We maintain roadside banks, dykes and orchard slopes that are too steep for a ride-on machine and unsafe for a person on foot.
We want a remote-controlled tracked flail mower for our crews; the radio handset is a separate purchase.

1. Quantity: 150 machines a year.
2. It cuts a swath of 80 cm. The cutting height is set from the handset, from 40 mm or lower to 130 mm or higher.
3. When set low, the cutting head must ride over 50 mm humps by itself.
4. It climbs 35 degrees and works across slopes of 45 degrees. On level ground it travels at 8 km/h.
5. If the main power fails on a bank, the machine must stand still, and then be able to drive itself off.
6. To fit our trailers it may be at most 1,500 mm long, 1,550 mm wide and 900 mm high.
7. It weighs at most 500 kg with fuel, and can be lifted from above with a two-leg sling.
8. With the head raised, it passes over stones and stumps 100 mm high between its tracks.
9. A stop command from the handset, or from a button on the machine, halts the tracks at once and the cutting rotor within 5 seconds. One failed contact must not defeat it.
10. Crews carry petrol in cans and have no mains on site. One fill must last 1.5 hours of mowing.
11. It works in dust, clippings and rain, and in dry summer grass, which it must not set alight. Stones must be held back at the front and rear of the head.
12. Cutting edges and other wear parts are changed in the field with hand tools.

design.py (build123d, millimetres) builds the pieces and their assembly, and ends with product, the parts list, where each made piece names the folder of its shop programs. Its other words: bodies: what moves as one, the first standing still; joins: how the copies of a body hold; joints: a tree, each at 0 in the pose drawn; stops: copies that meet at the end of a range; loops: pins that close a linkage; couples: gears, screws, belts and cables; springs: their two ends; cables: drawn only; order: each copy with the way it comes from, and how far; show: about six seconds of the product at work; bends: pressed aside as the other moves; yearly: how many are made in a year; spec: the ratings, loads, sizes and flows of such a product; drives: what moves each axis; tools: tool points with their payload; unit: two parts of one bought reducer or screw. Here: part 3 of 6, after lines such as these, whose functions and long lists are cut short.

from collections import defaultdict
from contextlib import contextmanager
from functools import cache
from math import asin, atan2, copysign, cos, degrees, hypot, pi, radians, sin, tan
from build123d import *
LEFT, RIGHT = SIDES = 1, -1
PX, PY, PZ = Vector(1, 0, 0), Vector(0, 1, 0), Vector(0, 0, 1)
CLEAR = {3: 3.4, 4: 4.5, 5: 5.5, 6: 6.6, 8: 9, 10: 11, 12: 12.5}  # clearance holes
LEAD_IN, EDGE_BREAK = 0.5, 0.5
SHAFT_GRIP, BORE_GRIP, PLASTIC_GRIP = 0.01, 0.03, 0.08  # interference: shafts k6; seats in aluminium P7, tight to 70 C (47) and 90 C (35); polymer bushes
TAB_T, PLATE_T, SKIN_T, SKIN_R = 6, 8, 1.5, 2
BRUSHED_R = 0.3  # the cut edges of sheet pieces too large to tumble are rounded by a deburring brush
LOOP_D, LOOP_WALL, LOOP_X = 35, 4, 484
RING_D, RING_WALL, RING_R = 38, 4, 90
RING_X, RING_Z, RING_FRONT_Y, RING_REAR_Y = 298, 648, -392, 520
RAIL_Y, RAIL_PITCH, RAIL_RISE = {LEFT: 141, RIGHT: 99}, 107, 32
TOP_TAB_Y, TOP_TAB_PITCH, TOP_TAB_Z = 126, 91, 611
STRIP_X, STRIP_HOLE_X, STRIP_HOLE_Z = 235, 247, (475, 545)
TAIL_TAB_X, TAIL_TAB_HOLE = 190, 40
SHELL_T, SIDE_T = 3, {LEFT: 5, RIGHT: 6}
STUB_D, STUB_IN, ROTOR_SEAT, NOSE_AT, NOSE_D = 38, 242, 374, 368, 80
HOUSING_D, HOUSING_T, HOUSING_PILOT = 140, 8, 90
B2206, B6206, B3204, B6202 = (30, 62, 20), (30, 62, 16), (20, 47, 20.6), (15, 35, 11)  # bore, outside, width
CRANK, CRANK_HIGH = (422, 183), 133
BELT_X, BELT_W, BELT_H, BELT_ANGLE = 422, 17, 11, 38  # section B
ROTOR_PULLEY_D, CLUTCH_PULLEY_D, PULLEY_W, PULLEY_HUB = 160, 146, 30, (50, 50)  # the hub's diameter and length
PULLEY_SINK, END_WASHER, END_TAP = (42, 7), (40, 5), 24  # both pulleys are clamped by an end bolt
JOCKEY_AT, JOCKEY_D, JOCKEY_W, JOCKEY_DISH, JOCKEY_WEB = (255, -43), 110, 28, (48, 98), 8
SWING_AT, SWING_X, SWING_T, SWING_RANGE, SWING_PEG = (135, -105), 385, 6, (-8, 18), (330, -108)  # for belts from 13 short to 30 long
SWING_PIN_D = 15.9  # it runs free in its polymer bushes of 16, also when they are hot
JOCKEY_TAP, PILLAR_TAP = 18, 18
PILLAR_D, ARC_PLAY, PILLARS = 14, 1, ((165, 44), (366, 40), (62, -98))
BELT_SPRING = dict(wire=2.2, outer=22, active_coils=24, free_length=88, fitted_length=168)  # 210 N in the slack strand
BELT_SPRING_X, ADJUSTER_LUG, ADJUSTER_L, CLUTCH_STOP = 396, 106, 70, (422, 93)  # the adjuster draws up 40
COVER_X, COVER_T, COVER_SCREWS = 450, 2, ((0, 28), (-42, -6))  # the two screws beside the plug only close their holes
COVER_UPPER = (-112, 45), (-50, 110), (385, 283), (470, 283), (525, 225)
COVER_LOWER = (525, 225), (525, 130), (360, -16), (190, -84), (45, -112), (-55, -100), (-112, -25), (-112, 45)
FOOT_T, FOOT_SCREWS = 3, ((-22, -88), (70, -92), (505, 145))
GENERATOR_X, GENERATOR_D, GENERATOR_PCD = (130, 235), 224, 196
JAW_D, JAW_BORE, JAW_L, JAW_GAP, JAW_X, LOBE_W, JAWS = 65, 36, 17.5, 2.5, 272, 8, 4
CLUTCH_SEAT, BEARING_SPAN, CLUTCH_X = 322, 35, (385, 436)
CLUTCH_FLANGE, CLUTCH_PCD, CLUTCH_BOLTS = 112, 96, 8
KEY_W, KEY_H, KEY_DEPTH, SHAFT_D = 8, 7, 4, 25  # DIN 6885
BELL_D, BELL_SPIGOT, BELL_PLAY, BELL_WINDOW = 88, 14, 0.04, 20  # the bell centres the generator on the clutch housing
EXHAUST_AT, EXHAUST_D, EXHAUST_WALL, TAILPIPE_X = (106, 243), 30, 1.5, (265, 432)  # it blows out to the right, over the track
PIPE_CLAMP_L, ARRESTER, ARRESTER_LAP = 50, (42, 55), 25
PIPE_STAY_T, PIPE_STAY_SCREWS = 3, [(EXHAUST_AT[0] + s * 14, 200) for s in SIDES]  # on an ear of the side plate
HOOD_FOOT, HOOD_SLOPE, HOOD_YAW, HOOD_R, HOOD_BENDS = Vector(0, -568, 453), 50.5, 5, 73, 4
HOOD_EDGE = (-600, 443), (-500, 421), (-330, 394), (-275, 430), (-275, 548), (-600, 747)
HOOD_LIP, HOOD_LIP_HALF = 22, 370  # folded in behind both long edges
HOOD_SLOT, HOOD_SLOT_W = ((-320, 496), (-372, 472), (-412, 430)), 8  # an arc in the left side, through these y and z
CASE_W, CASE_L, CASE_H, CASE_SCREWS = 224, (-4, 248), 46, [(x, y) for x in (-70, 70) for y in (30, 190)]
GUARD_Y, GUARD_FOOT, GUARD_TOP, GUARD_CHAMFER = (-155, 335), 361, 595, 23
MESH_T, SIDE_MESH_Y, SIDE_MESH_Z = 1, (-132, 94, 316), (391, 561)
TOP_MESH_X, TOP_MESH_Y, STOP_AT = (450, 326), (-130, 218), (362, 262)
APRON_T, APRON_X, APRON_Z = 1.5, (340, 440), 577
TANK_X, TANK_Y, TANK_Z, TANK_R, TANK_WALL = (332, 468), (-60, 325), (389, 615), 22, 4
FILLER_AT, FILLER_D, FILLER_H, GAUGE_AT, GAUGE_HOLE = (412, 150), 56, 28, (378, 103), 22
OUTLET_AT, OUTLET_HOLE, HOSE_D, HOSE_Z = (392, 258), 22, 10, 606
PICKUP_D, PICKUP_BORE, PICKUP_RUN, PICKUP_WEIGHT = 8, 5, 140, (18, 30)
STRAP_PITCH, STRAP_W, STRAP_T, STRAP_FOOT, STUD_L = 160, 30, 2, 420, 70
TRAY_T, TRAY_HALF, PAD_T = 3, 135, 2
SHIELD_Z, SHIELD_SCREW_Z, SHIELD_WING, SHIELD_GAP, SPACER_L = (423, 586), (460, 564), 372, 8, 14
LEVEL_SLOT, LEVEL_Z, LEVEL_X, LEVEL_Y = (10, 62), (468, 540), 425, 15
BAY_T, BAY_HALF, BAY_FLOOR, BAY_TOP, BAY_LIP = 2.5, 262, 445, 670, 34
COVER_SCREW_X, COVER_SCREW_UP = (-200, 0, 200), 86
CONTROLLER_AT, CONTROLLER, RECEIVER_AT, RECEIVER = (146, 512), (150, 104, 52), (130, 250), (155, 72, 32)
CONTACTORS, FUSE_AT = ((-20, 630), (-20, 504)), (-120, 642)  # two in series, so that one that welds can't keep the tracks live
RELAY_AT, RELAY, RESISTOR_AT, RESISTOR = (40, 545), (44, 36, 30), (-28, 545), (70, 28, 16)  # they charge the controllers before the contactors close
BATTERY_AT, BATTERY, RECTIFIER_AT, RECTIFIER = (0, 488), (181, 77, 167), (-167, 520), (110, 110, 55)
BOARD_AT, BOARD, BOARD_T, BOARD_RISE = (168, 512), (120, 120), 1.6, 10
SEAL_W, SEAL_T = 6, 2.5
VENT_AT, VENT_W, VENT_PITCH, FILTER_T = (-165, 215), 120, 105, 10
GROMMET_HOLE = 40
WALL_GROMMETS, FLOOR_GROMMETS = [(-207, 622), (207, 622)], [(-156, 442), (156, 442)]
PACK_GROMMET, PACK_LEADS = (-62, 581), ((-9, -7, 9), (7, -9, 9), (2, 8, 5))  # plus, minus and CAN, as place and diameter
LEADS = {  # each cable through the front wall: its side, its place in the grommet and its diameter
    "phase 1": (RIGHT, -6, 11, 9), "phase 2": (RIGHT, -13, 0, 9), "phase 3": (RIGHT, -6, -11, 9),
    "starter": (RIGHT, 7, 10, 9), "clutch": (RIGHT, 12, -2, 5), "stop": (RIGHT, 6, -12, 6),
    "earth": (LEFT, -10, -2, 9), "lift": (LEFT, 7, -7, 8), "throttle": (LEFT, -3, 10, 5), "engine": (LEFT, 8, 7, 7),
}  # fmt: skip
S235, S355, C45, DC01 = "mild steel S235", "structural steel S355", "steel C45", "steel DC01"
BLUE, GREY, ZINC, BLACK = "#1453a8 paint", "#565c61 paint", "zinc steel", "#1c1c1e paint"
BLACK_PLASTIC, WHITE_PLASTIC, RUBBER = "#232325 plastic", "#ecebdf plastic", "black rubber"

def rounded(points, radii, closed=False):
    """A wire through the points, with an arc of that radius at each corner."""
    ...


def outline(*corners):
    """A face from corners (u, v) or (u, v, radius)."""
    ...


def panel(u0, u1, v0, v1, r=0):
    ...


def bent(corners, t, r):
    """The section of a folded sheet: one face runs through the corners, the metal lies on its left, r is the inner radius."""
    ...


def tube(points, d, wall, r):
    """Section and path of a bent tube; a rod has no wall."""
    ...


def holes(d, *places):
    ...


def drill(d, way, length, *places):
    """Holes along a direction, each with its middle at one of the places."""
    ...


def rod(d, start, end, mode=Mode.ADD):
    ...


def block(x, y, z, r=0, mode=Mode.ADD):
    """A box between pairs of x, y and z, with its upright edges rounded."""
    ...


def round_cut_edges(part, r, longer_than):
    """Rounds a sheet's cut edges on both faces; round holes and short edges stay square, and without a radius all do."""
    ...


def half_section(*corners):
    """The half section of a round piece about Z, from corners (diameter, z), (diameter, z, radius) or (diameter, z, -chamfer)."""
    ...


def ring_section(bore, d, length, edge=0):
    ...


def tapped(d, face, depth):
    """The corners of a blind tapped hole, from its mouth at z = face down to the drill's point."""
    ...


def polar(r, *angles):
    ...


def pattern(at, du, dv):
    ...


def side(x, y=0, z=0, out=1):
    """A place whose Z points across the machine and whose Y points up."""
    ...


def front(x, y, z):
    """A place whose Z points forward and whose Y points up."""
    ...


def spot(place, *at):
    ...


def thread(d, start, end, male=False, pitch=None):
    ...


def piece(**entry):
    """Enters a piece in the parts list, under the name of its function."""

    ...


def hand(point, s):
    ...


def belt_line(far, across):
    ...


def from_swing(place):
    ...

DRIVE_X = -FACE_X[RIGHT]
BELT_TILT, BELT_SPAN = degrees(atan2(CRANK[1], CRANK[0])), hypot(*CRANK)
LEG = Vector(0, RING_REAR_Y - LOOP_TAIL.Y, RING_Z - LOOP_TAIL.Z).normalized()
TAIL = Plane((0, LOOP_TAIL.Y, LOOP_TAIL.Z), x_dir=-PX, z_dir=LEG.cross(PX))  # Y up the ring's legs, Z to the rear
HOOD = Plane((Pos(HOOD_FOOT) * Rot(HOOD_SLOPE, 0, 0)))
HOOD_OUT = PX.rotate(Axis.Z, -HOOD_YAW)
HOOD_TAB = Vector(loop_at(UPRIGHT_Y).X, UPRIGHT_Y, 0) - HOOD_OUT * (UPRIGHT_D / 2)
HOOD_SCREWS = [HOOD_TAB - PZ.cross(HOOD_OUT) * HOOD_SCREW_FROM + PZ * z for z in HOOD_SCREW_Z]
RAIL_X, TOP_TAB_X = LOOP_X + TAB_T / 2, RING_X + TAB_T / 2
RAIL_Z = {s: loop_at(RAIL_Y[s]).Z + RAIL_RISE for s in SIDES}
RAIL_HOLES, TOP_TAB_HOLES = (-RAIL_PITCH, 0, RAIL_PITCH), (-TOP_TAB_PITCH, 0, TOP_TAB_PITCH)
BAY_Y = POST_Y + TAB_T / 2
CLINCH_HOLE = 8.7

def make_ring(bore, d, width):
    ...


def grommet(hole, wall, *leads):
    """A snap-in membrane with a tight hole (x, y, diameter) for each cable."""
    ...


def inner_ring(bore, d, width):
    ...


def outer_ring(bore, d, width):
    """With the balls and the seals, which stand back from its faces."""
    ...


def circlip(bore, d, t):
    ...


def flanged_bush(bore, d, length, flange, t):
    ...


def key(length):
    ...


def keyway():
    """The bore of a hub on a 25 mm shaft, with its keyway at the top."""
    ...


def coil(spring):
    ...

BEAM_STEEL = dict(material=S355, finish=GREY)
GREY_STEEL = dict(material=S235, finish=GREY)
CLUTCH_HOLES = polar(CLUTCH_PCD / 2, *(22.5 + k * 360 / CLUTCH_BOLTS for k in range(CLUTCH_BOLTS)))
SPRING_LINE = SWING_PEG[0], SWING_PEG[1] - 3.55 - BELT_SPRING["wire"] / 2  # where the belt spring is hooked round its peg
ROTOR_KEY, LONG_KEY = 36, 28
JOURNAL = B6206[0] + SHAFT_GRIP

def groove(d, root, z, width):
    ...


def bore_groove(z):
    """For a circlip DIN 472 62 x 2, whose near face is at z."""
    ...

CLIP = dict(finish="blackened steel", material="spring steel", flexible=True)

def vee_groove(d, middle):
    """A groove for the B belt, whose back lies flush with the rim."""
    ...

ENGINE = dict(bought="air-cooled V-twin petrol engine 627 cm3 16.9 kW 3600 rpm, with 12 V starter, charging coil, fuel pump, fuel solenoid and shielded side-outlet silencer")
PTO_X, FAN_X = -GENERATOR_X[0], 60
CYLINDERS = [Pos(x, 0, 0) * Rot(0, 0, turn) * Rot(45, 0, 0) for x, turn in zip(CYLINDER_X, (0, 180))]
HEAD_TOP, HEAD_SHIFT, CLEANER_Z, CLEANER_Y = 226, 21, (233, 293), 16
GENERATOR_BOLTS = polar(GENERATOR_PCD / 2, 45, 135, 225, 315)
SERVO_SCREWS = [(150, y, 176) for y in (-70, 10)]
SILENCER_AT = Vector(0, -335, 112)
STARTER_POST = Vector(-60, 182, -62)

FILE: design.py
@piece(**ENGINE, finish=BLACK, material="steel", grams=2400)
def make_starter():
    with BuildPart() as p:
        rod(68, (-75, 150, -62), (FAN_X - 1, 150, -62))
        block((-20, 40), (108, 125), (-52, -30))
        rod(10, STARTER_POST - PY * 6, STARTER_POST + PY * 10)
    return p.part


@piece(**ENGINE, finish="#e8b820 plastic", material="PA6", grams=40)
def make_dipstick():
    with BuildPart() as p:
        rod(10, (0, 0, 0), (0, 0, 92))
        with Locations(Pos(0, 0, 106) * Rot(90, 0, 0)):
            Torus(15, 3.5)
    return p.part


@piece(**ENGINE, finish="stainless steel", material="stainless steel 304", grams=4200)
def make_silencer():
    y, z = SILENCER_AT.Y, SILENCER_AT.Z
    port = spot(CYLINDERS[0], 0, HEAD_SHIFT - 62, 206)
    rear = spot(CYLINDERS[1], 57, 0, 206)
    mouth = Vector(-TAILPIPE_X[0], *EXHAUST_AT) - Vector(0, *CRANK)
    skin = lambda out: panel(y - 62 - out, y + 62 + out, z - 52 - out, z + 52 + out, 46 + out)
    with BuildPart() as p:
        with BuildSketch(Plane.YZ.offset(-150)):
            add(skin(0))
        extrude(amount=290)
        fillet(p.edges().group_by(Axis.X)[0] + p.edges().group_by(Axis.X)[-1], 14)
        with BuildSketch(Plane.YZ.offset(-134), Plane.YZ.offset(120)):  # the seams of its end caps
            add(skin(2))
        extrude(amount=4)
        sweep(*tube([port, port + Vector(0, -26, -26), Vector(port.X, y + 40, port.Z - 26)], 28, 0, 30))
        sweep(*tube([rear, Vector(-168, rear.Y, rear.Z), Vector(-168, y + 105, rear.Z), Vector(-110, y + 30, z + 10)], 28, 0, 36))
        sweep(*tube([Vector(-130, mouth.Y, z - 20), Vector(-175, mouth.Y, z - 20), Vector(-220, mouth.Y, mouth.Z), mouth], EXHAUST_D, EXHAUST_WALL, 40))
        block((-215, 35), (y + 32, y + 100), (z + 60, z + 61.5), 4)  # heat shield
        for x in (-100, 10):
            block((x - 10, x + 10), (y + 34, y + 37), (z + 30, z + 60))
            block((x - 10, x + 10), (y - 2, y + 2), (z - 61, z - 50))
        with BuildSketch(Plane.YZ.offset(-150)):  # a second shield, between it and the clippings on the shell
            add(skin(10))
            add(skin(8.5), mode=Mode.SUBTRACT)
            add(panel(y - 100, y + 100, z - 30, z + 100), mode=Mode.SUBTRACT)
        extrude(amount=290)
    return p.part


STAINLESS = dict(material="stainless steel 304", finish="stainless steel")


@piece(**STAINLESS)
def make_tailpipe():
    return make_ring(EXHAUST_D - 2 * EXHAUST_WALL, EXHAUST_D, TAILPIPE_X[1] - TAILPIPE_X[0])


@piece(**STAINLESS)
def make_tailpipe_stay():
    """Drawn about the pipe."""
    screws, half = [(u - EXHAUST_AT[0], v - EXHAUST_AT[1]) for u, v in PIPE_STAY_SCREWS], EXHAUST_D / 2 + 9
    foot = screws[0][1] - 10
    with BuildPart() as p:
        with BuildSketch():
            add(outline((-half, foot, 6), (half, foot, 6), (half, half, 20), (-half, half, 20)))
            holes(EXHAUST_D + 0.4, (0, 0))
            holes(CLEAR[6], *screws)
        extrude(amount=PIPE_STAY_T)
    return p.part


def pipe_band(length):
    """A band round the pipe, with its ear and screw on top."""
    r = EXHAUST_D / 2
    revolve(ring_section(EXHAUST_D, EXHAUST_D + 3, length), Axis.Z)
    block((-5, 5), (r + 1, r + 13), (length / 2 - 9, length / 2 + 9))
    rod(10, (-10, r + 8, length / 2), (10, r + 8, length / 2))


@piece(bought="exhaust sleeve clamp 30 x 50, with its screw", **STAINLESS, grams=90)
def make_pipe_clamp():
    with BuildPart() as p:
        pipe_band(PIPE_CLAMP_L)
    return p.part


@piece(bought="clamp-on spark arrester for 30 mm pipe, 0.5 mm screen", finish="blackened steel", material="stainless steel 304", grams=120)
def make_spark_arrester():
    """Drawn without its screen"""
    d, length = ARRESTER
    with BuildPart() as p:
        pipe_band(ARRESTER_LAP)
        revolve(half_section((EXHAUST_D - 3, ARRESTER_LAP), (EXHAUST_D + 3, ARRESTER_LAP), (d, ARRESTER_LAP + 8), (d, length), (d - 3, length), (d - 3, ARRESTER_LAP + 9)), Axis.Z)
    return p.part


SERVO_PLUG, SERVO_CABLE = Vector(186, 30, 180), Vector(166, -128, 192)


@piece(bought="throttle actuator 12 V 1 A on its bracket", finish="stainless steel", material="stainless steel 304", grams=650)
def make_throttle_actuator():
    with BuildPart() as p:
        with BuildSketch(Plane.YZ.offset(150)):
            add(outline((-118, 150), (70, 166), (70, 206), (-118, 212)))
            holes(CLEAR[6], *(at[1:] for at in SERVO_SCREWS))
        extrude(amount=2)
        block((152, 196), (-118, -116), (150, 212))
        block((152, 192), (-116, -84), (156, 206), 3)
        block((152, 192), (22, 30), (170, 190))
        rod(12, SERVO_CABLE, SERVO_CABLE + PY * 10)
        for x, z in ((160, 172), (186, 172), (186, 200)):
            rod(9, (x, -121, z), (x, -118, z))
        for y in (-60, 10):
            rod(10, (152, y, 198), (157, y, 198))
    return p.part


GENERATOR = dict(bought="permanent-magnet generator 48 V 5 kW, three-phase, through shaft, 80 spigot, with 125 A fuses in its terminal box")
GENERATOR_L = GENERATOR_X[1] - GENERATOR_X[0]
GENERATOR_FLANGE = 14
HUB_L = 35
HUB_KEY_AT = JAW_X - HUB_L / 2
GENERATOR_BOX = Vector(-GENERATOR_D / 2 - 16, 0, 62)


@piece(**GENERATOR, finish="cast aluminium", material="aluminium", grams=9500)
def make_generator_stator():
    """From the engine's face, with Z outward."""
    d, end = NOSE_D + 2 * SHAFT_GRIP, GENERATOR_L + BELL_SPIGOT
    spigot = (d, GENERATOR_L), (d, end, -1), (JAW_D + 3, end), (JAW_D + 3, GENERATOR_L)
    with BuildPart() as p:
        revolve(half_section((132, 0), (GENERATOR_D, 0), (GENERATOR_D, GENERATOR_FLANGE), (172, GENERATOR_FLANGE), (172, GENERATOR_L, 8), *spigot, (SHAFT_D + 0.2, GENERATOR_L), (SHAFT_D + 0.2, GENERATOR_L - 14), (132, GENERATOR_L - 14)), Axis.Z)
        with BuildSketch(Plane.XY.offset(GENERATOR_FLANGE)):
            with PolarLocations(96, 24, start_angle=7.5):
                Rectangle(24, 3)
        extrude(amount=GENERATOR_L - 26)
        block((GENERATOR_BOX.X, -80), (-22, 22), (GENERATOR_BOX.Z - 22, GENERATOR_BOX.Z + 22), 3)
        drill(CLEAR[8], PZ, 40, *GENERATOR_BOLTS)
    return p.part


@piece(**GENERATOR, finish="steel", material="steel", grams=4500)
def make_generator_rotor():
    end = JAW_X - GENERATOR_X[0] - 1
    with BuildPart() as p:
        revolve(half_section((25.4, 0), (46, 0), (46, 12), (130, 12), (130, GENERATOR_L - 14.5), (SHAFT_D, GENERATOR_L - 14.5), (SHAFT_D, end, -1), (0, end), (0, 64), (25.4, 64)), Axis.Z)
        block((-3.175, 3.175), (0, 15.8), (0, 64), mode=Mode.SUBTRACT)
        add(Pos(0, 0, HUB_KEY_AT - GENERATOR_X[0]) * key(LONG_KEY), mode=Mode.SUBTRACT)
    return p.part


# ---------------------------------------------------------------- belt drive, with Z outward on the right side


def jaws(turn):
    """The jaws of one half of the coupling."""
    with BuildSketch() as ring:
        Circle(JAW_D / 2)
        holes(JAW_BORE, (0, 0))
        with PolarLocations(0, JAWS, start_angle=turn):
            add(jaw_gap(), mode=Mode.SUBTRACT)
    return ring.sketch


def jaw_gap():
    half = radians(90 / JAWS)
    back = LOBE_W / 2 / sin(half)
    return outline((-back, 0), (JAW_D, -(JAW_D + back) * tan(half)), (JAW_D, (JAW_D + back) * tan(half)))


HUB_SCREW = Vector(JAW_D / 2, 0, HUB_L / 2), Vector(SHAFT_D / 2 - 1, 0, HUB_L / 2)


@piece(bought="jaw coupling hub size 28, 65 x 35, bore 25 with keyway", finish="blackened steel", material="sintered steel", grams=760, threads=[thread(8, *HUB_SCREW)])
def make_coupling_hub():
    with BuildPart() as p:
        revolve(ring_section(0, JAW_D, HUB_L), Axis.Z)
        extrude(keyway(), HUB_L, dir=PZ, mode=Mode.SUBTRACT)
        extrude(Pos(0, 0, HUB_L) * jaws(0), JAW_L)
        rod(8, *HUB_SCREW, Mode.SUBTRACT)
    return p.part


@piece(bought="coupling spider size 28, polyurethane 92 Shore A, 95 N m", finish="#e07818 plastic", material="TPU")
def make_coupling_spider():
    with BuildPart() as p:
        with BuildSketch():
            Circle(JAW_BORE / 2 - 0.5)
            with PolarLocations(0, 2 * JAWS, start_angle=90 / JAWS):
                add(panel(10, JAW_D / 2 - 1, -LOBE_W / 2, LOBE_W / 2, 1.5))
            holes(SHAFT_D + 2, (0, 0))
        extrude(amount=JAW_L + JAW_GAP)
    return p.part


BELL_L, WINDOW_AT = DRIVE_X - SIDE_T[RIGHT] - 2 - GENERATOR_X[1], JAW_X + JAW_L + JAW_GAP - GENERATOR_X[1]


@piece(material=S355, finish=ZINC)
def make_coupling_bell():
    """One bore takes the generator's spigot and the clutch housing's nose; the spider is seen through its windows."""
    with BuildPart() as p:
        revolve(ring_section(NOSE_D, BELL_D, BELL_L, 1), Axis.Z)
        drill(BELL_WINDOW, PY, 2 * BELL_D, (0, 0, WINDOW_AT))
    return p.part


SHAFT_FROM = JAW_X + JAW_L + JAW_GAP
CLUTCH_KEY_AT = sum(CLUTCH_X) / 2
SHAFT_END = CLUTCH_X[1] - 2 - SHAFT_FROM
SHAFT_SECTION = (
    (0, 0), (JAW_BORE, 0), (JAW_BORE, -JAW_L), (JAW_D, -JAW_L), (JAW_D, 14, -1), (STUB_D, 14), (STUB_D, CLUTCH_SEAT - SHAFT_FROM, -LEAD_IN), (JOURNAL, CLUTCH_SEAT - SHAFT_FROM),
    (JOURNAL, CLUTCH_X[0] - 4 - SHAFT_FROM, -1), (SHAFT_D, CLUTCH_X[0] - 4 - SHAFT_FROM), (SHAFT_D, SHAFT_END, -1), *tapped(10, SHAFT_END, END_TAP),
)  # fmt: skip

@piece(material=C45, finish="blackened steel")
def make_clutch_shaft():
    with BuildPart() as p:
        revolve(half_section(*SHAFT_SECTION), Axis.Z)
        with BuildSketch():
            with PolarLocations(0, JAWS, start_angle=180 / JAWS):
                add(jaw_gap())
        extrude(amount=-JAW_L, mode=Mode.SUBTRACT)
        add(Pos(0, 0, CLUTCH_KEY_AT - SHAFT_FROM) * key(LONG_KEY), mode=Mode.SUBTRACT)
    return p.part


@piece(bought="parallel key DIN 6885 A 8 x 7 x 28", finish="steel", material=C45)
def make_long_key():
    return key(LONG_KEY)


CLUTCH_CLIP = CLUTCH_SEAT + BEARING_SPAN + B6206[2]


@piece(material=S355, finish=ZINC)
def make_clutch_housing():
    """Drawn from the inner bearing's shoulder."""
    face, d, nose = DRIVE_X - CLUTCH_SEAT, B6206[1], NOSE_D - BELL_PLAY
    with BuildPart() as p:
        revolve(half_section((55, -6), (nose, -6, -2), (nose, face), (CLUTCH_FLANGE, face, -LEAD_IN), (CLUTCH_FLANGE, face + HOUSING_T, -LEAD_IN), (d, face + HOUSING_T, -1), *bore_groove(CLUTCH_CLIP - CLUTCH_SEAT), (d, 0), (55, 0)), Axis.Z)
        drill(CLEAR[6], PZ, 3 * HOUSING_T, *((u, v, face + 4) for u, v in CLUTCH_HOLES))
    return p.part


def spacer(length):
    with BuildPart() as p:
        revolve(ring_section(B6206[0] + 0.2, STUB_D, length, LEAD_IN), Axis.Z)
    return p.part


@piece(material="free-cutting steel 11SMnPb30", finish="blackened steel")
def make_bearing_spacer():
    return spacer(BEARING_SPAN - B6206[2])


@piece(material="free-cutting steel 11SMnPb30", finish="blackened steel")
def make_clutch_spacer():
    return spacer(CLUTCH_X[0] - CLUTCH_CLIP)


CLUTCH = dict(bought="electromagnetic clutch-brake 12 V 50 W, clutch 110 N m, spring brake 10 N m, bore 25, B pulley 146")
CLUTCH_PLUG = Vector(-84, 0, 8)


@piece(**CLUTCH, finish=ZINC, material="steel", grams=1700)
def make_clutch_field():
    tab = CLUTCH_STOP[1] - CRANK[1]
    with BuildPart() as p:
        revolve(half_section((44.2, 3), (54, 3), (54, 1), (128, 1), (128, 15.3), (44.2, 15.3)), Axis.Z)
        with BuildSketch(Plane.XY.offset(1)):
            add(outline((-30, -50), (-16, tab - 14, 8), (16, tab - 14, 8), (30, -50)))
            holes(PILLAR_D + 1, (0, tab))
        extrude(amount=4)
        block((CLUTCH_PLUG.X, -60), (-10, 10), (2, 14), 2)
    return p.part


@piece(**CLUTCH, finish="steel", material="steel", grams=3100)
def make_clutch_pulley():
    length, middle = CLUTCH_X[1] - CLUTCH_X[0], BELT_X - CLUTCH_X[0]
    with BuildPart() as p:
        revolve(half_section((0, 0), (52, 0), (52, 2.8), (44, 2.8), (44, 15.5), (140, 15.5), (140, 24), (CLUTCH_PULLEY_D, 25), *vee_groove(CLUTCH_PULLEY_D, middle), (CLUTCH_PULLEY_D, length - 2), (110, length - 2), (104, length - 10), (50, length - 10), (50, length), (0, length)), Axis.Z)
        extrude(keyway(), length, dir=PZ, mode=Mode.SUBTRACT)
    return p.part


@piece(material=S235, finish=ZINC)
def make_clutch_washer():
    return make_ring(CLEAR[10], *END_WASHER)


def belt_back():
    """The line of the belt's back along the line of centres: round the rotor's pulley, over the jockey, round the clutch."""
    wheels = [(Vector(), ROTOR_PULLEY_D / 2), (Vector(*JOCKEY_AT), -JOCKEY_D / 2), (Vector(BELT_SPAN, 0), CLUTCH_PULLEY_D / 2)]
    normals, edges = [], []
    for (a, r), (b, q) in zip(wheels, wheels[1:] + wheels[:1]):
        way, lean = (b - a).normalized(), (r - q) / (b - a).length
        normals.append(way * lean + way.cross(PZ) * (1 - lean**2) ** 0.5)
    for k, (centre, r) in enumerate(wheels):
        before, after, (following, q) = normals[k - 1], normals[k], wheels[(k + 1) % 3]
        middle = (-PX, -PY, PX)[k]
        edges.append(Edge.make_three_point_arc(centre + before * r, centre + middle * r, centre + after * r))
        edges.append(Edge.make_line(centre + after * r, following + after * q))
    return edges


@piece(bought="mower V-belt B54, 17 x 11, aramid cord, datum length 1415", finish=RUBBER, material="rubber CR")
def make_v_belt():
    edges, narrow = belt_back(), BELT_W / 2 - BELT_H * tan(radians(BELT_ANGLE / 2))
    start = Plane(edges[0] @ 0, x_dir=-(edges[0] @ 0), z_dir=edges[0] % 0)
    with BuildPart() as p:
        sweep(start * outline((0, -BELT_W / 2), (BELT_H, -narrow), (BELT_H, narrow), (0, BELT_W / 2)), Wire(edges))
    return p.part


SWING_BOSS = DRIVE_X + 6, DRIVE_X + 34
JOCKEY_SEAT = BELT_X - B6202[2]


@piece(material=S355, finish=GREY, threads=[thread(10, (0, 0, SWING_BOSS[1] - DRIVE_X + 18), (0, 0, SWING_BOSS[1] - DRIVE_X + 5), True)])
def make_swing_pin():
    end = SWING_BOSS[1] - DRIVE_X + 2.2
    with BuildPart() as p:
        revolve(half_section((0, -5), (12, -5, -LEAD_IN), (12, 0), (24, 0), (24, 4), (SWING_PIN_D, 4), (SWING_PIN_D, end, -LEAD_IN), (7.8, end), (7.8, end + 3), (10, end + 3), (10, end + 16, -1), (0, end + 16)), Axis.Z)
    return p.part


@piece(material=S355, finish=ZINC)
def make_swing_boss():
    with BuildPart() as p:
        revolve(ring_section(20, 30, SWING_BOSS[1] - SWING_BOSS[0], LEAD_IN), Axis.Z)
    return p.part


@piece(bought="flanged polymer plain bearing 16 x 20 x 10", finish=BLACK_PLASTIC, material="acetal (POM)")
def make_swing_bush():
    return flanged_bush(16.1, 20 + PLASTIC_GRIP, 10, 26, 2)


@piece(material=S235, finish=ZINC)
def make_swing_arm():
    """Drawn about its pivot, along the line of centres; the arc slot ends its swing on a pillar."""
    jockey, peg, pillar = from_swing(JOCKEY_AT), from_swing(SWING_PEG), Vector(*from_swing(PILLARS[0]))
    short = degrees(ARC_PLAY / pillar.length)
    low, high = SWING_RANGE[0] + short, SWING_RANGE[1] - short
    with BuildPart() as p:
        with BuildSketch():
            add(outline((-24, -27, 22), (peg[0] + 14, peg[1] - 14, 12), (peg[0] + 14, peg[1] + 14, 12), (165, peg[1] + 10, 20), (jockey[0] + 20, jockey[1] + 20, 16), (92, 100, 20), (98, 146, 16), (48, 172, 80), (-14, 176, 18), (-14, 126, 14), (34, 112, 16), (30, 52, 20), (-24, 18, 20)))
            holes(30.3, (0, 0))
            holes(12.2, jockey)
            holes(10.2, peg)
            SlotArc(Edge.make_three_point_arc(*(pillar.rotate(Axis.Z, -a) for a in (low, (low + high) / 2, high))), PILLAR_D + 2 * ARC_PLAY, mode=Mode.SUBTRACT)
        extrude(amount=SWING_T)
    return p.part


JOCKEY_PIN_END = JOCKEY_SEAT + 2 * B6202[2] - SWING_X - SWING_T - 0.5


@piece(material=S355, finish=ZINC)
def make_jockey_pin():
    shoulder = JOCKEY_SEAT - SWING_X - SWING_T
    with BuildPart() as p:
        revolve(half_section((0, -5), (12, -5, -LEAD_IN), (12, 0), (20, 0), (20, shoulder, -LEAD_IN), (B6202[0], shoulder), (B6202[0], JOCKEY_PIN_END, -LEAD_IN), *tapped(8, JOCKEY_PIN_END, JOCKEY_TAP)), Axis.Z)
    return p.part


@piece(material=S355, finish=ZINC)
def make_spring_peg():
    with BuildPart() as p:
        revolve(half_section((0, -5), (10, -5, -LEAD_IN), *groove(10, 7, BELT_SPRING_X - SWING_X - SWING_T - 2, 4), (10, 15, -1), (0, 15)), Axis.Z)
    return p.part


JOCKEY_FACES = B6202[2] - JOCKEY_W / 2, B6202[2] + JOCKEY_W / 2 + 1
DISH_DEPTH = (JOCKEY_FACES[1] - JOCKEY_FACES[0] - JOCKEY_WEB) / 2


def jockey_section():
    (near, far), d, rim = JOCKEY_FACES, B6202[1] - BORE_GRIP, JOCKEY_D + 10
    return half_section((30, near), (rim, near, -LEAD_IN), *groove(rim, JOCKEY_D, near + 3, JOCKEY_W - 6), (rim, far, -LEAD_IN), (d, far, -LEAD_IN), *groove(d, 37, 2 * B6202[2], 1.6)[::-1], (d, 0), (30, 0))


@piece(material="aluminium 6061-T6", finish="aluminium")
def make_jockey_pulley():
    """Drawn from the shoulder of its bearings; dished on both sides, so that it follows the belt lightly."""
    with BuildPart() as p:
        revolve(jockey_section(), Axis.Z)
        with BuildSketch(Plane.XY.offset(JOCKEY_FACES[0]), Plane.XY.offset(JOCKEY_FACES[1] - DISH_DEPTH)):
            Circle(JOCKEY_DISH[1] / 2)
            Circle(JOCKEY_DISH[0] / 2, mode=Mode.SUBTRACT)
        extrude(amount=DISH_DEPTH, mode=Mode.SUBTRACT)
    return p.part


JOCKEY_BEARING = dict(bought="ball bearing 6202-2RS C3, 15 x 35 x 11", finish="steel", material="bearing steel 100Cr6")


@piece(**JOCKEY_BEARING)
def make_jockey_bearing_inner():
    return inner_ring(*B6202)


@piece(**JOCKEY_BEARING)
def make_jockey_bearing_outer():
    return outer_ring(*B6202)


@piece(bought="circlip DIN 472 35 x 1.5", **CLIP)
def make_jockey_circlip():
    return circlip(31, 37, 1.5)


@piece(bought="large washer ISO 7093 M8", finish=ZINC, material="steel")
def make_large_washer():
    return make_ring(8.4, 24, 2)


@piece(material="spring steel", finish=ZINC)
def make_belt_spring():
    return coil(BELT_SPRING)


@piece(bought="eye bolt DIN 444 LB M8 x 70", finish=ZINC, material="steel", threads=[thread(8, (0, 0, ADJUSTER_L + 9), (0, 0, 22), True)])
def make_spring_adjuster():
    """From the end of its eye."""
    with BuildPart() as p:
        with BuildSketch(Plane.XZ):
            add(outline((-9, 0, 5), (9, 0, 5), (9, 18, 8), (-9, 18, 8)))
        extrude(amount=4.5, both=True)
        rod(8, (0, 0, 12), (0, 0, ADJUSTER_L + 9))
        drill(8.2, PY, 20, (0, 0, 9))
    return p.part


@piece(**GREY_STEEL)
def make_adjuster_lug():
    out = BELT_SPRING_X - DRIVE_X
    with BuildPart() as p:
        with BuildSketch():
            add(outline((-18, -out), (18, -out), (12, 12, 9), (-12, 12, 9)))
            holes(CLEAR[8], (0, 0))
        extrude(amount=TAB_T)
    return p.part


PILLAR_L = COVER_X - DRIVE_X


@piece(material=S355, finish=GREY)
def make_cover_pillar():
    with BuildPart() as p:
        revolve(half_section((0, -5), (10, -5, -LEAD_IN), (10, 0), (PILLAR_D, 0), (PILLAR_D, PILLAR_L, -LEAD_IN), *tapped(6, PILLAR_L, PILLAR_TAP)), Axis.Z)
    return p.part


@piece(material=S355, finish=GREY)
def make_clutch_stop():
    with BuildPart() as p:
        revolve(half_section((0, -5), (10, -5, -LEAD_IN), (10, 0), (PILLAR_D, 0), (PILLAR_D, 24, -1), (0, 24)), Axis.Z)
    return p.part


RIM_W = PILLAR_L - 1
CLUTCH_LEAD_OUT, PLUG_HOLE = Vector(COVER_LOWER[0][0], CRANK[1], COVER_X - CLUTCH_X[0] - CLUTCH_PLUG.Z), 20


@piece(**GREY_STEEL)
def make_belt_cover(edge_r=BRUSHED_R):
    with BuildPart() as p:
        with BuildSketch():
            add(outline(*((*at, 2 * COVER_T) for at in COVER_UPPER[:-1] + COVER_LOWER[:-1])))
            holes(CLEAR[6], *(belt_line(*at) for at in PILLARS))
            holes(PLUG_HOLE, (0, 0))
            holes(CLEAR[5], *COVER_SCREWS)
        extrude(amount=COVER_T)
        round_cut_edges(p.part, edge_r, longer_than=4 * COVER_T)
    return p.part


@piece(bought="snap-in blanking plug for a 20 mm hole", finish=BLACK_PLASTIC, material="LDPE")
def make_cover_plug():
    with BuildPart() as p:
        revolve(half_section((0, 0), (17.6, 0), (17.6, -6), (19.4, -6), (PLUG_HOLE + 0.8, -COVER_T), (PLUG_HOLE, -COVER_T), (PLUG_HOLE, 0), (25, 0), (24, 1.5), (0, 2)), Axis.Z)
    return p.part


def rim_section(corners):
    """A strip along these corners, inside them, stopping short of both ends for the seam."""
    points = [Vector(*c) for c in corners[::-1]]
    for end, near in ((0, 1), (-1, -2)):
        points[end] += (points[near] - points[end]).normalized() * 2
    return bent([(p.X, p.Y) for p in points], COVER_T, COVER_T)


@piece(**GREY_STEEL)
def make_cover_rim_upper(edge_r=BRUSHED_R):
    """Notched round the adjuster's lug, whose nut is turned from outside."""
    top = Vector(*COVER_UPPER[2]) - Vector(*COVER_UPPER[1])
    with BuildPart() as p:
        extrude(rim_section(COVER_UPPER), RIM_W, dir=PZ)
        with BuildSketch(Plane.XY.offset(COVER_X - BELT_SPRING_X - 15)):
            with Locations(belt_line(SPRING_LINE[0], ADJUSTER_LUG)):
                Rectangle(42, 20, rotation=degrees(atan2(top.Y, top.X)))
        extrude(amount=RIM_W, mode=Mode.SUBTRACT)
        round_cut_edges(p.part, edge_r, longer_than=4 * COVER_T)
    return p.part


@piece(**GREY_STEEL)
def make_cover_rim_lower(edge_r=BRUSHED_R):
    with BuildPart() as p:
        extrude(rim_section(COVER_LOWER), RIM_W, dir=PZ)
        drill(PLUG_HOLE, PX, 4 * COVER_T, CLUTCH_LEAD_OUT - PZ)
        round_cut_edges(p.part, edge_r, longer_than=4 * COVER_T)
    return p.part


def rim_foot(*corners):
    """What lies of this outline inside the lower rim, and clear of the rotor's housing."""
    inside = offset(outline(*((*at, 2 * COVER_T) for at in COVER_UPPER[:-1] + COVER_LOWER[:-1])), -COVER_T)
    with BuildPart() as p:
        with BuildSketch():
            add(outline(*corners))
            add(inside, mode=Mode.INTERSECT)
            holes(HOUSING_D + 2, (0, 0))
            holes(CLEAR[6], *FOOT_SCREWS)
        extrude(amount=FOOT_T)
    return p.part


@piece(**GREY_STEEL)
def make_rim_front_foot():
    """It also shuts the rotor's slot off from the belt."""
    return rim_foot((-36, -120), (84, -120), (84, -80, 5), (48, -40), (-36, -50))


@piece(**GREY_STEEL)
def make_rim_rear_foot():
    return rim_foot((490, 95), (535, 95), (535, 160), (490, 160, 6))


@piece(bought="membrane grommet for a 20 mm hole", finish=RUBBER, material="rubber NBR")
def make_clutch_grommet():
    return grommet(PLUG_HOLE, COVER_T, (0, 0, LEADS["clutch"][3]))


# ---------------------------------------------------------------- covers

SKIN = dict(material=DC01, finish=GREY)


def hood_half():
    """All that lies behind the hood's face and inside its left side, with the stepped corner between them."""
    crease = HOOD.z_dir.cross(HOOD_OUT).normalized()
    outer = HOOD_TAB + HOOD_OUT * SKIN_T
    corner = HOOD_FOOT + PX * ((outer - HOOD_FOOT).dot(HOOD_OUT) / HOOD_OUT.X)
    plane = Plane(corner - HOOD_FOOT, x_dir=HOOD.z_dir.cross(crease), z_dir=-crease)
    turn = HOOD.z_dir.get_angle(HOOD_OUT)
    centre = Vector(HOOD_R * tan(radians(turn / 2)), HOOD_R)
    step = turn / HOOD_BENDS
    facets = [centre + Vector(0, -HOOD_R / cos(radians(step / 2))).rotate(Axis.Z, -(k + 0.5) * step) for k in range(HOOD_BENDS)]
    back = Vector(-400, 0).rotate(Axis.Z, -turn)
    section = outline((1100, 0), *((p.X, p.Y, SKIN_R + SKIN_T) for p in facets), (back.X, back.Y), (1100, back.Y))
    return Solid.extrude(plane.offset(-400) * section, crease * -1000)


@piece(**SKIN)
def make_hood(edge_r=BRUSHED_R):
    """Drawn from the foot of its face; four small bends round each corner."""
    half, reach = hood_half(), Plane.YZ * outline(*((y - HOOD_FOOT.Y, z - HOOD_FOOT.Z) for y, z in HOOD_EDGE))
    with BuildPart() as form:
        extrude(reach, 2 * LOOP_X, both=True)
        add(half, mode=Mode.INTERSECT)
        add(half.mirror(Plane.YZ), mode=Mode.INTERSECT)
    skin = [f for f in form.faces() if abs(f.normal_at().X) > 0.01 or f.normal_at().dot(HOOD.z_dir) > 0.999]
    slope = Pos(-HOOD_FOOT) * HOOD.location
    face = slope.inverse() * max(skin, key=lambda f: f.area)
    edges = face.bounding_box().min.Y, face.bounding_box().max.Y
    with BuildPart() as p:
        add(Solid.thicken(Shell(skin), -SKIN_T))
        for edge, way in zip(edges, (1, -1)):
            root = edge + way * 3 * SKIN_R
            add(slope * Solid.extrude(panel(-HOOD_LIP_HALF - SKIN_R, HOOD_LIP_HALF + SKIN_R, *sorted((edge - way, root))), PZ * -SKIN_T), mode=Mode.SUBTRACT)
            lip = Plane.YZ.offset(-HOOD_LIP_HALF) * bent([(root + way, 0), (edge, 0), (edge, -HOOD_LIP)][::way], SKIN_T, SKIN_R)
            add(slope * Solid.extrude(lip, PX * 2 * HOOD_LIP_HALF))
        for s in SIDES:
            drill(CLEAR[6], hand(HOOD_OUT, s), 10, *(hand(at, s) - HOOD_FOOT for at in HOOD_SCREWS))
        drill(CLEAR[6], HOOD.z_dir, 10, *(HOOD.from_local_coords(at) - HOOD_FOOT for at in CASE_SCREWS))
        with BuildSketch(Plane(HOOD_TAB - HOOD_FOOT, x_dir=PZ.cross(HOOD_OUT), z_dir=HOOD_OUT)):
            SlotArc(Edge.make_three_point_arc(*((y - HOOD_TAB.Y, z) for y, z in HOOD_SLOT)), HOOD_SLOT_W)
        extrude(amount=2 * SKIN_T, both=True, mode=Mode.SUBTRACT)
        round_cut_edges(p.part, edge_r, longer_than=4 * SKIN_T)
    return p.part


@piece(bought="weatherproof document case, black polypropylene, M6 inserts", finish="#2a2a2c plastic", material="PP", grams=620, threads=[thread(6, (x, y, 0), (x, y, 14)) for x, y in CASE_SCREWS])
def make_document_case():
    def plan(z, less):
        half, (low, top) = CASE_W / 2 - less, (CASE_L[0] + less, CASE_L[1] - less)
        return Pos(0, 0, z) * outline((-half, low, 28 - less), (half, low, 28 - less), (half - 4, top - 22, 44 - less), (0, top + 5, 200 - less), (4 - half, top - 22, 44 - less))

    with BuildPart() as p:
        loft([plan(0, 2), plan(14, 0)], ruled=True)
        loft([plan(14, 3), plan(16, 3)], ruled=True)  # the lid's seam
        loft([plan(16, 0), plan(CASE_H - 14, 4), plan(CASE_H - 7, 7), plan(CASE_H - 2, 13), plan(CASE_H, 22)], ruled=True)
        with BuildSketch(Plane.XY.offset(CASE_H)):  # a horseshoe rib round a ring
            with Locations((0, 185)):
                Ellipse(74, 125)
                Ellipse(71, 110, mode=Mode.SUBTRACT)
            add(panel(-CASE_W, CASE_W, 185, 400), mode=Mode.SUBTRACT)
            with Locations((0, 130)):
                Circle(44)
                Circle(41, mode=Mode.SUBTRACT)
        extrude(amount=2)
        block((-16, 16), (CASE_L[1] - 16, CASE_L[1] + 4), (17, CASE_H - 6), 4)  # the catch
        for s in SIDES:  # the lid's hinges
            rod(10, (s * 62, CASE_L[0], 15), (s * 86, CASE_L[0], 15))
        block((-56, 56), (CASE_L[0] + 14, CASE_L[1] - 40), (3, CASE_H - 8), 10, Mode.SUBTRACT)
        drill(6, PZ, 28, *CASE_SCREWS)
    return p.part


GUARD_ORIGIN = Vector(-RAIL_X, RAIL_Y[RIGHT], RAIL_Z[RIGHT])
SIDE_MESH_SCREWS = [Vector(-RAIL_X - SKIN_T, y, z) for y in SIDE_MESH_Y for z in SIDE_MESH_Z]
TOP_MESH_SCREWS = [Vector(-x, y, GUARD_TOP) for x in TOP_MESH_X for y in TOP_MESH_Y]
APRON_SCREWS = [Vector(-x, GUARD_Y[0] - 2 * SKIN_T - 1, APRON_Z) for x in APRON_X]
STOP_BUTTON = Vector(-STOP_AT[0], STOP_AT[1], GUARD_TOP)


@piece(**SKIN)
def make_side_guard(edge_r=BRUSHED_R):
    """Drawn from the middle screw of its rail."""
    x, y, z = GUARD_ORIGIN
    top, tab, (y0, y1) = GUARD_TOP - z, -TOP_TAB_X - x, (v - y for v in GUARD_Y)
    (a, b, c), (low, high) = (v - y for v in SIDE_MESH_Y), (v - z for v in SIDE_MESH_Z)
    outer, inner = (-v - x for v in TOP_MESH_X)
    with BuildPart() as p:
        with BuildSketch(Plane.XZ.offset(-y0)):
            add(bent([(tab - SKIN_T, RING_Z - RING_D / 2 - 4 - z), (tab - SKIN_T, top), (GUARD_CHAMFER - SKIN_T, top), (-SKIN_T, top - GUARD_CHAMFER), (-SKIN_T, GUARD_FOOT - z)], SKIN_T, SKIN_R))
        extrude(amount=y0 - y1)
        with BuildSketch(Plane.YZ.offset(GUARD_CHAMFER + 6)):
            add(bent([(y0 + 5, top), (APRON_SCREWS[0].Y - y, top), (APRON_SCREWS[0].Y - y, APRON_Z - 10 - z)], SKIN_T, SKIN_R))
        extrude(amount=tab - GUARD_CHAMFER - 18)
        with BuildSketch(Plane.YZ):
            add(panel(a + 18, b - 17, low + 4, high - 3, 6))
            add(outline((b + 17, low + 4, 6), (c - 14, low + 4, 6), (c - 62, high - 3, 6), (b + 17, high - 3, 6)))
        extrude(amount=-SKIN_T, mode=Mode.SUBTRACT)
        for v0, v1 in ((TOP_MESH_Y[0] + 12, 62), (78, TOP_MESH_Y[1] - 12)):
            block((outer, inner), (v0 - y, v1 - y), (top - SKIN_T, top), 6, Mode.SUBTRACT)
        drill(CLEAR[6], PX, 6, *((0, v, 0) for v in RAIL_HOLES), *((tab, TOP_TAB_Y + v - y, TOP_TAB_Z - z) for v in TOP_TAB_HOLES))
        for way, places in ((PX, SIDE_MESH_SCREWS), (PZ, TOP_MESH_SCREWS), (PY, APRON_SCREWS)):
            drill(CLEAR[5], way, 6, *(at - GUARD_ORIGIN for at in places))
        drill(22.3, PZ, 6, STOP_BUTTON - GUARD_ORIGIN)  # IEC 60947-5-1, size D22
        round_cut_edges(p.part, edge_r, longer_than=4 * SKIN_T)
    return p.part


def mesh(screws, edge):
    us, vs = zip(*screws)
    with BuildPart() as p:
        with BuildSketch():
            add(panel(-edge, max(us) - min(us) + edge, -edge, max(vs) - min(vs) + edge))
            holes(CLEAR[5], *((u - min(us), v - min(vs)) for u, v in screws))
        extrude(amount=MESH_T)
    return p.part


MESH = dict(finish="#38383b paint", material="steel")  # drawn without its openings


@piece(bought="woven wire mesh panel 465 x 185, 2 mm openings, black", **MESH, grams=240)
def make_side_mesh():
    return mesh([(at.Y, at.Z) for at in SIDE_MESH_SCREWS], 8)


@piece(bought="woven wire mesh panel 365 x 140, 2 mm openings, black", **MESH, grams=150)
def make_top_mesh():
    return mesh([(at.X, at.Y) for at in TOP_MESH_SCREWS], 8)


@piece(material=DC01, finish=BLACK)
def make_guard_apron(edge_r=BRUSHED_R):
    """Drawn from its inner screw, as seen from the front; it keeps the tailpipe's heat from the belt."""
    outer, foot = APRON_X[0] - RAIL_X, GUARD_FOOT + 4 - APRON_Z
    with BuildPart() as p:
        with BuildSketch():
            add(outline((20, 12, 3), (outer + 16, 12), (outer, -6), (outer, foot, 3), (outer + 30, foot, 3), (outer + 30, -70, 8), (20, -70, 3)))
            holes(CLEAR[5], *((APRON_X[0] - x, 0) for x in APRON_X))
        extrude(amount=APRON_T)
        round_cut_edges(p.part, edge_r, longer_than=4 * APRON_T)
    return p.part


STOP = dict(bought="emergency stop mushroom 40 mm, latching, D22")


@piece(**STOP, finish="chrome", material="zinc", grams=50, threads=[thread(22, (0, 0, -2), (0, 0, -14), True, 1)])
def make_stop_collar():
    with BuildPart() as p:
        revolve(half_section((0, -14), (22, -14, -LEAD_IN), (22, 0), (30, 0), (30, 14, -2), (24, 14), (24, 26), (0, 26)), Axis.Z)
    return p.part


@piece(**STOP, finish="#d8261c plastic", material="PC", grams=15)
def make_stop_mushroom():
    with BuildPart() as p:
        revolve(half_section((0, 26), (26, 26), (26, 32), (40, 34), (40, 47, 5), (0, 49)), Axis.Z)
    return p.part


@piece(bought="contact block with ring nut, 2 NC, 6 A", finish=BLACK_PLASTIC, material="PA6", grams=45, threads=[thread(22, (0, 0, 0), (0, 0, -13), False, 1)])
def make_stop_contacts():
    with BuildPart() as p:
        block((-16, 16), (-16, 16), (-44, 0), 4)
        drill(22, PZ, 28, (0, 0, 0))
    return p.part


# ---------------------------------------------------------------- tank

TANK_ORIGIN = Vector(sum(TANK_X) / 2, RAIL_Y[LEFT], TANK_Z[0])
TANK_HALF, TANK_H = (TANK_X[1] - TANK_X[0]) / 2, TANK_Z[1] - TANK_Z[0]
TANK_ENDS = [y - TANK_ORIGIN.Y for y in TANK_Y]
FILLER, GAUGE, OUTLET = (Vector(x - TANK_ORIGIN.X, y - TANK_ORIGIN.Y, z) for (x, y), z in ((FILLER_AT, TANK_H), (GAUGE_AT, TANK_H), (OUTLET_AT, TANK_H)))
STRAPS, STUD_X = (-STRAP_PITCH / 2, STRAP_PITCH / 2), TANK_HALF + STRAP_T + 3
FILLER_HOLE = 50
TANK_OPENINGS = (FILLER_HOLE, FILLER), (GAUGE_HOLE, GAUGE), (OUTLET_HOLE, OUTLET)
SHIELD_X = TANK_HALF + STRAP_T + SPACER_L
OUTLET_END, HOSE_GROMMET = Vector(-26, 0, 13), Vector(TOP_TAB_X, OUTLET_AT[1], HOSE_Z)


def tank_form(wall):
    """The tank's outside, or with a wall the room in it."""
    with BuildPart() as p:
        block((wall - TANK_HALF, TANK_HALF - wall), (TANK_ENDS[0] + wall, TANK_ENDS[1] - wall), (wall, TANK_H - wall))
        fillet(p.edges(), TANK_R - wall)
    return p.part


@piece(material="HDPE", finish="#e9e4cf plastic")
def make_fuel_tank():
    with BuildPart() as p:
        add(tank_form(0))
        add(tank_form(TANK_WALL), mode=Mode.SUBTRACT)
        for d, at in TANK_OPENINGS:
            drill(d, PZ, 4 * TANK_WALL, at)
    return p.part


@piece(bought="spin-weld filler neck, thread 56 x 4", finish="#e9e4cf plastic", material="HDPE", threads=[thread(FILLER_D, (0, 0, FILLER_H), (0, 0, 6), True, 4)])
def make_filler_neck():
    with BuildPart() as p:
        revolve(half_section((44, -TANK_WALL), (FILLER_HOLE, -TANK_WALL, -1), (FILLER_HOLE, 0), (66, 0), (66, 4), (FILLER_D, 4), (FILLER_D, FILLER_H, -1), (44, FILLER_H)), Axis.Z)
    return p.part


@piece(bought="vented fuel cap, thread 56 x 4, with gasket and a float-type roll-over valve", finish=BLACK_PLASTIC, material="HDPE", grams=45, threads=[thread(FILLER_D, (0, 0, -18), (0, 0, 0), False, 4)])
def make_fuel_cap():
    """Its valve shuts the vent while petrol covers it on a slope"""
    with BuildPart() as p:
        revolve(half_section((FILLER_D, -18), (70, -18), (70, 8, 4), (0, 10), (0, 0), (FILLER_D, 0)), Axis.Z)
        with BuildSketch(Plane.XY.offset(-16)):
            with PolarLocations(35, 16):
                Rectangle(4, 6)
        extrude(amount=19)
    return p.part


@piece(bought="float fuel gauge with push-in NBR grommet 22", finish=BLACK_PLASTIC, material="rubber NBR", grams=70)
def make_fuel_gauge():
    with BuildPart() as p:
        revolve(half_section((0, -170), (16, -170, 4), (16, -14), (GAUGE_HOLE + 1.6, -TANK_WALL), (GAUGE_HOLE, -TANK_WALL), (GAUGE_HOLE, 0), (46, 0), (46, 8, 1), (32, 8), (30, 24, 4), (0, 26)), Axis.Z)
        for x, y in polar(19.5, *range(0, 360, 60)):  # the screws of its lens
            rod(5, (x, y, 8), (x, y, 10))
    return p.part


@piece(bought="fuel pickup: elbow in a push-in NBR grommet 22, limp hose 330 long with a weighted strainer, spring clip for 6 mm hose", finish=BLACK_PLASTIC, material="rubber NBR", grams=75)
def make_tank_outlet():
    """The weight slides to the lowest corner of the tank on any slope."""
    d, length = PICKUP_WEIGHT
    knee = PZ * (TANK_WALL + d / 2 - TANK_H)
    way = [OUTLET_END, PZ * OUTLET_END.Z, knee, knee - PY * (PICKUP_RUN + length)]
    path = rounded(way, [0, PICKUP_D, 60, 0])
    section = lambda size: Face(Wire.make_circle(size / 2, Plane(OUTLET_END, z_dir=PX)))
    with BuildPart() as p:
        revolve(half_section((0, -12), (OUTLET_HOLE - 4, -12), (OUTLET_HOLE + 1.6, -TANK_WALL), (OUTLET_HOLE, -TANK_WALL), (OUTLET_HOLE, 0), (30, 0), (30, 4, 1.5), (0, 4)), Axis.Z)
        sweep(section(PICKUP_D), path)
        rod(d, way[-1] + PY * length, way[-1])
        sweep(section(PICKUP_BORE), path, mode=Mode.SUBTRACT)
    return p.part


@piece(**GREY_STEEL)
def make_tank_tray():
    x, y, z = TANK_ORIGIN
    wall, lip = TOP_TAB_X + TRAY_T - x, RAIL_X + TRAY_T - x
    with BuildPart() as p:
        with BuildSketch(Plane.XZ):
            add(bent([(lip, RAIL_Z[LEFT] - 11 - z), (lip, -PAD_T), (wall, -PAD_T), (wall, RING_Z - RING_D / 2 - 4 - z)], TRAY_T, TRAY_T))
        extrude(amount=TRAY_HALF, both=True)
        drill(CLEAR[6], PX, 4 * TRAY_T, *((lip, v, RAIL_Z[LEFT] - z) for v in RAIL_HOLES), *((wall, TOP_TAB_Y + v - y, TOP_TAB_Z - z) for v in TOP_TAB_HOLES))
        drill(CLEAR[6], PZ, 4 * TRAY_T, *((s * STUD_X, v, -PAD_T) for s in SIDES for v in STRAPS))
        drill(PLUG_HOLE, PX, 4 * TRAY_T, HOSE_GROMMET - TANK_ORIGIN)
    return p.part


@piece(bought="grommet for a 20 mm hole and a 10 mm hose", finish=RUBBER, material="rubber NBR")
def make_hose_grommet():
    return grommet(PLUG_HOLE, TRAY_T, (0, 0, HOSE_D))


@piece(material="rubber", finish=RUBBER)
def make_tank_pad():
    with BuildPart() as p:
        with BuildSketch():
            RectangleRounded(2 * (TANK_HALF - TANK_R) + 8, 60, 3)
        extrude(amount=-PAD_T)
    return p.part


@piece(**SKIN)
def make_tank_strap():
    foot = STRAP_FOOT - TANK_Z[0]
    with BuildPart() as p:
        with BuildSketch(Plane.XZ):
            add(bent([(-TANK_HALF, foot), (-TANK_HALF, TANK_H), (TANK_HALF, TANK_H), (TANK_HALF, foot)], STRAP_T, TANK_R))
        extrude(amount=STRAP_W / 2, both=True)
    return p.part


STUD_THREAD = 36


@piece(**GREY_STEEL, threads=[thread(6, (0, 0, 0), (0, 0, STUD_THREAD), True)])
def make_strap_stud():
    with BuildPart() as p:
        with BuildSketch():
            Circle(3)
        extrude(amount=STUD_L)
    return p.part


@piece(**BEAM_STEEL)
def make_strap_boss():
    with BuildPart() as p:
        revolve(half_section((6, 0), (PILLAR_D, 0), (PILLAR_D, SPACER_L, -LEAD_IN), (6, SPACER_L)), Axis.Z)
    return p.part


@piece(material="stainless steel 304", finish="brushed stainless steel")
def make_tank_shield(edge_r=BRUSHED_R):
    wing, (low, high) = SHIELD_WING - TANK_ORIGIN.X, (z - TANK_Z[0] for z in SHIELD_Z)
    y0, y1 = TANK_ENDS[0] - SHIELD_GAP, TANK_ENDS[1] + SHIELD_GAP
    with BuildPart() as p:
        with BuildSketch(Plane.XY.offset(low)):
            add(bent([(wing, y1), (SHIELD_X, y1), (SHIELD_X, y0), (wing, y0)], SKIN_T, 14))
        extrude(amount=high - low)
        drill(CLEAR[6], PX, 6, *((SHIELD_X, y, z - TANK_Z[0]) for y in STRAPS for z in SHIELD_SCREW_Z))
        drill(8, PY, 6, *((wing + 35, y0, z) for z in (low + 16, high - 16)))
        slots = [(front(LEVEL_X - TANK_ORIGIN.X, y0, z - TANK_Z[0]), side(SHIELD_X, LEVEL_Y - TANK_ORIGIN.Y, z - TANK_Z[0])) for z in LEVEL_Z]
        with BuildSketch(*(Plane(at) for pair in slots for at in pair)):  # the fuel's level shows through them
            SlotOverall(*LEVEL_SLOT[::-1], rotation=90)
        extrude(amount=2 * SKIN_T, both=True, mode=Mode.SUBTRACT)
        round_cut_edges(p.part, edge_r, longer_than=4 * SKIN_T)
    return p.part


# ---------------------------------------------------------------- electrics bay, drawn from the foot of its front wall

BAY_ORIGIN = Vector(0, BAY_Y, BAY_FLOOR)
BAY_IN, BAY_DECK = BAY_Y + BAY_T, BAY_FLOOR + BAY_T


def on_tail(out, up=None, z=None):
    """A point of the sloping rear, so far behind the legs' axes, by its run up the legs or its height; as (y, z) in the bay."""
    start = TAIL.from_local_coords((0, 0, out)) - BAY_ORIGIN
    at = start + LEG * (up if z is None else (z - BAY_FLOOR - start.Z) / LEG.Z)
    return at.Y, at.Z


CONTROLLER_HOLES, RECEIVER_HOLES, RECTIFIER_HOLES = (66, 42), (62, 0), (45, 45)
CONTACTOR_HOLES, FUSE_HOLES, BOARD_HOLES = (22, 0), (32, 0), (BOARD[0] / 2 - 5, BOARD[1] / 2 - 5)
RELAY_HOLES, RESISTOR_HOLES = (15, 0), (28, 0)
CONTROLLERS = [(s * CONTROLLER_AT[0], CONTROLLER_AT[1]) for s in SIDES]

WALL_UNITS = [*((at, CONTROLLER_HOLES) for at in CONTROLLERS), *((at, CONTACTOR_HOLES) for at in CONTACTORS), (FUSE_AT, FUSE_HOLES), (RELAY_AT, RELAY_HOLES), (RESISTOR_AT, RESISTOR_HOLES)]
WALL_SCREWS = [screw for at, apart in WALL_UNITS for screw in pattern(at, *apart)]
CLAMP_W, CLAMP_HALF, CLAMP_FOOT = 40, BATTERY[1] / 2 + 2, BATTERY[1] / 2 + 20
CHEEK_SCREW = STRIP_HOLE_X, 580
LID_SCREW_Y = BAY_Y + BAY_LIP - 12
TRAY_OUT = TAB_T / 2 + BAY_T


@piece(material=DC01, finish="#2c2e31 paint")
def make_bay_tray(edge_r=BRUSHED_R):
    top = BAY_TOP - BAY_FLOOR
    with BuildPart() as p:
        with BuildSketch(Plane.YZ):
            add(bent([(BAY_LIP, top), (0, top), (0, 0), on_tail(TAB_T / 2, z=BAY_FLOOR), on_tail(TAB_T / 2, TAIL_TAB_HOLE - 13)], BAY_T, BAY_T))
        extrude(amount=BAY_HALF, both=True)
        wall = [(CLEAR[5], WALL_SCREWS), (CLEAR[6], [(s * STRIP_HOLE_X, z) for s in SIDES for z in STRIP_HOLE_Z]), (GROMMET_HOLE, WALL_GROMMETS)]
        floor = [(CLEAR[5], pattern(RECTIFIER_AT, *RECTIFIER_HOLES) + pattern(BATTERY_AT, 0, CLAMP_FOOT) + pattern((0, CHEEK_SCREW[1]), CHEEK_SCREW[0], 0)), (CLEAR[3], pattern(BOARD_AT, *BOARD_HOLES)), (GROMMET_HOLE, [*FLOOR_GROMMETS, PACK_GROMMET])]
        for d, places in wall:
            drill(d, PY, 10, *((x, 0, z - BAY_FLOOR) for x, z in places))
        for d, places in floor:
            drill(d, PZ, 10, *((x, y - BAY_Y, 0) for x, y in places))
        drill(CLINCH_HOLE, PZ, 10, *((x, LID_SCREW_Y - BAY_Y, top) for x in COVER_SCREW_X))
        drill(CLINCH_HOLE, TAIL.z_dir, 10, *((x, *on_tail(TAB_T / 2, COVER_SCREW_UP)) for x in COVER_SCREW_X))
        drill(CLEAR[6], TAIL.z_dir, 10, *((s * TAIL_TAB_X, *on_tail(TAB_T / 2, TAIL_TAB_HOLE)) for s in SIDES))
        round_cut_edges(p.part, edge_r, longer_than=4 * BAY_T)
    return p.part


VENT, VENT_HOLES = TAIL.location * Pos(*VENT_AT, TRAY_OUT + SKIN_T), pattern((0, 0), VENT_PITCH / 2, VENT_PITCH / 2)
RECEIVER_SEAT = TAIL.location * Pos(*RECEIVER_AT, TRAY_OUT + SKIN_T)  # outside, facing the operator, with the steel bay between it and the ignition
RECEIVER_PLUG, RECEIVER_ENTRY, RECEIVER_LEAD_D = Vector(-RECEIVER[0] / 2 - 12, 0, 24), Vector(-RECEIVER[0] / 2 - 42, 0, -SKIN_T), 6
COVER_KNEE = 36  # how far the facet between the cover's top and its slope cuts back each of them from their corner


def cover_line(less):
    """The inner face of the rear cover, from its foot to its front edge, or a line inside it."""
    knee = Vector(*on_tail(TRAY_OUT - less, z=BAY_TOP - less))
    return on_tail(TRAY_OUT - less, COVER_SCREW_UP - 14), (knee.X - LEG.Y * COVER_KNEE, knee.Y - LEG.Z * COVER_KNEE), (knee.X - COVER_KNEE, knee.Y), (4, knee.Y)


@piece(**SKIN)
def make_rear_cover(edge_r=BRUSHED_R):
    with BuildPart() as p:
        with BuildSketch(Plane.YZ):
            add(bent(cover_line(0)[::-1], SKIN_T, SKIN_R))
        extrude(amount=BAY_HALF + SEAL_W, both=True)
        drill(CLEAR[6], PZ, 10, *((x, LID_SCREW_Y - BAY_Y, BAY_TOP - BAY_FLOOR) for x in COVER_SCREW_X))
        drill(CLEAR[6], TAIL.z_dir, 10, *((x, *on_tail(TRAY_OUT, COVER_SCREW_UP)) for x in COVER_SCREW_X))
        with BuildSketch(Plane(Pos(-BAY_ORIGIN) * VENT)):
            RectangleRounded(VENT_W - 26, VENT_W - 26, 6)
            with Locations(*VENT_HOLES):
                Circle(CLEAR[4] / 2)
        extrude(amount=-SKIN_T, mode=Mode.SUBTRACT)
        drill(CLEAR[5], TAIL.z_dir, 10, *(spot(RECEIVER_SEAT, *at) - BAY_ORIGIN for at in pattern((0, 0), *RECEIVER_HOLES)))
        drill(PLUG_HOLE, TAIL.z_dir, 10, spot(RECEIVER_SEAT, RECEIVER_ENTRY) - BAY_ORIGIN)
        round_cut_edges(p.part, edge_r, longer_than=4 * SKIN_T)
    return p.part


@piece(bought="self-adhesive EPDM foam strip 6 x 4, 370 long", finish=RUBBER, material="foam")
def make_cover_seal():
    """Drawn squeezed by the cheek's edge."""
    with BuildPart() as p:
        with BuildSketch(Plane.YZ):
            add(bent([on_tail(TRAY_OUT, z=BAY_DECK), *cover_line(0)[1:]], SEAL_T, 0))
        extrude(amount=SEAL_W / 2, both=True)
    return p.part
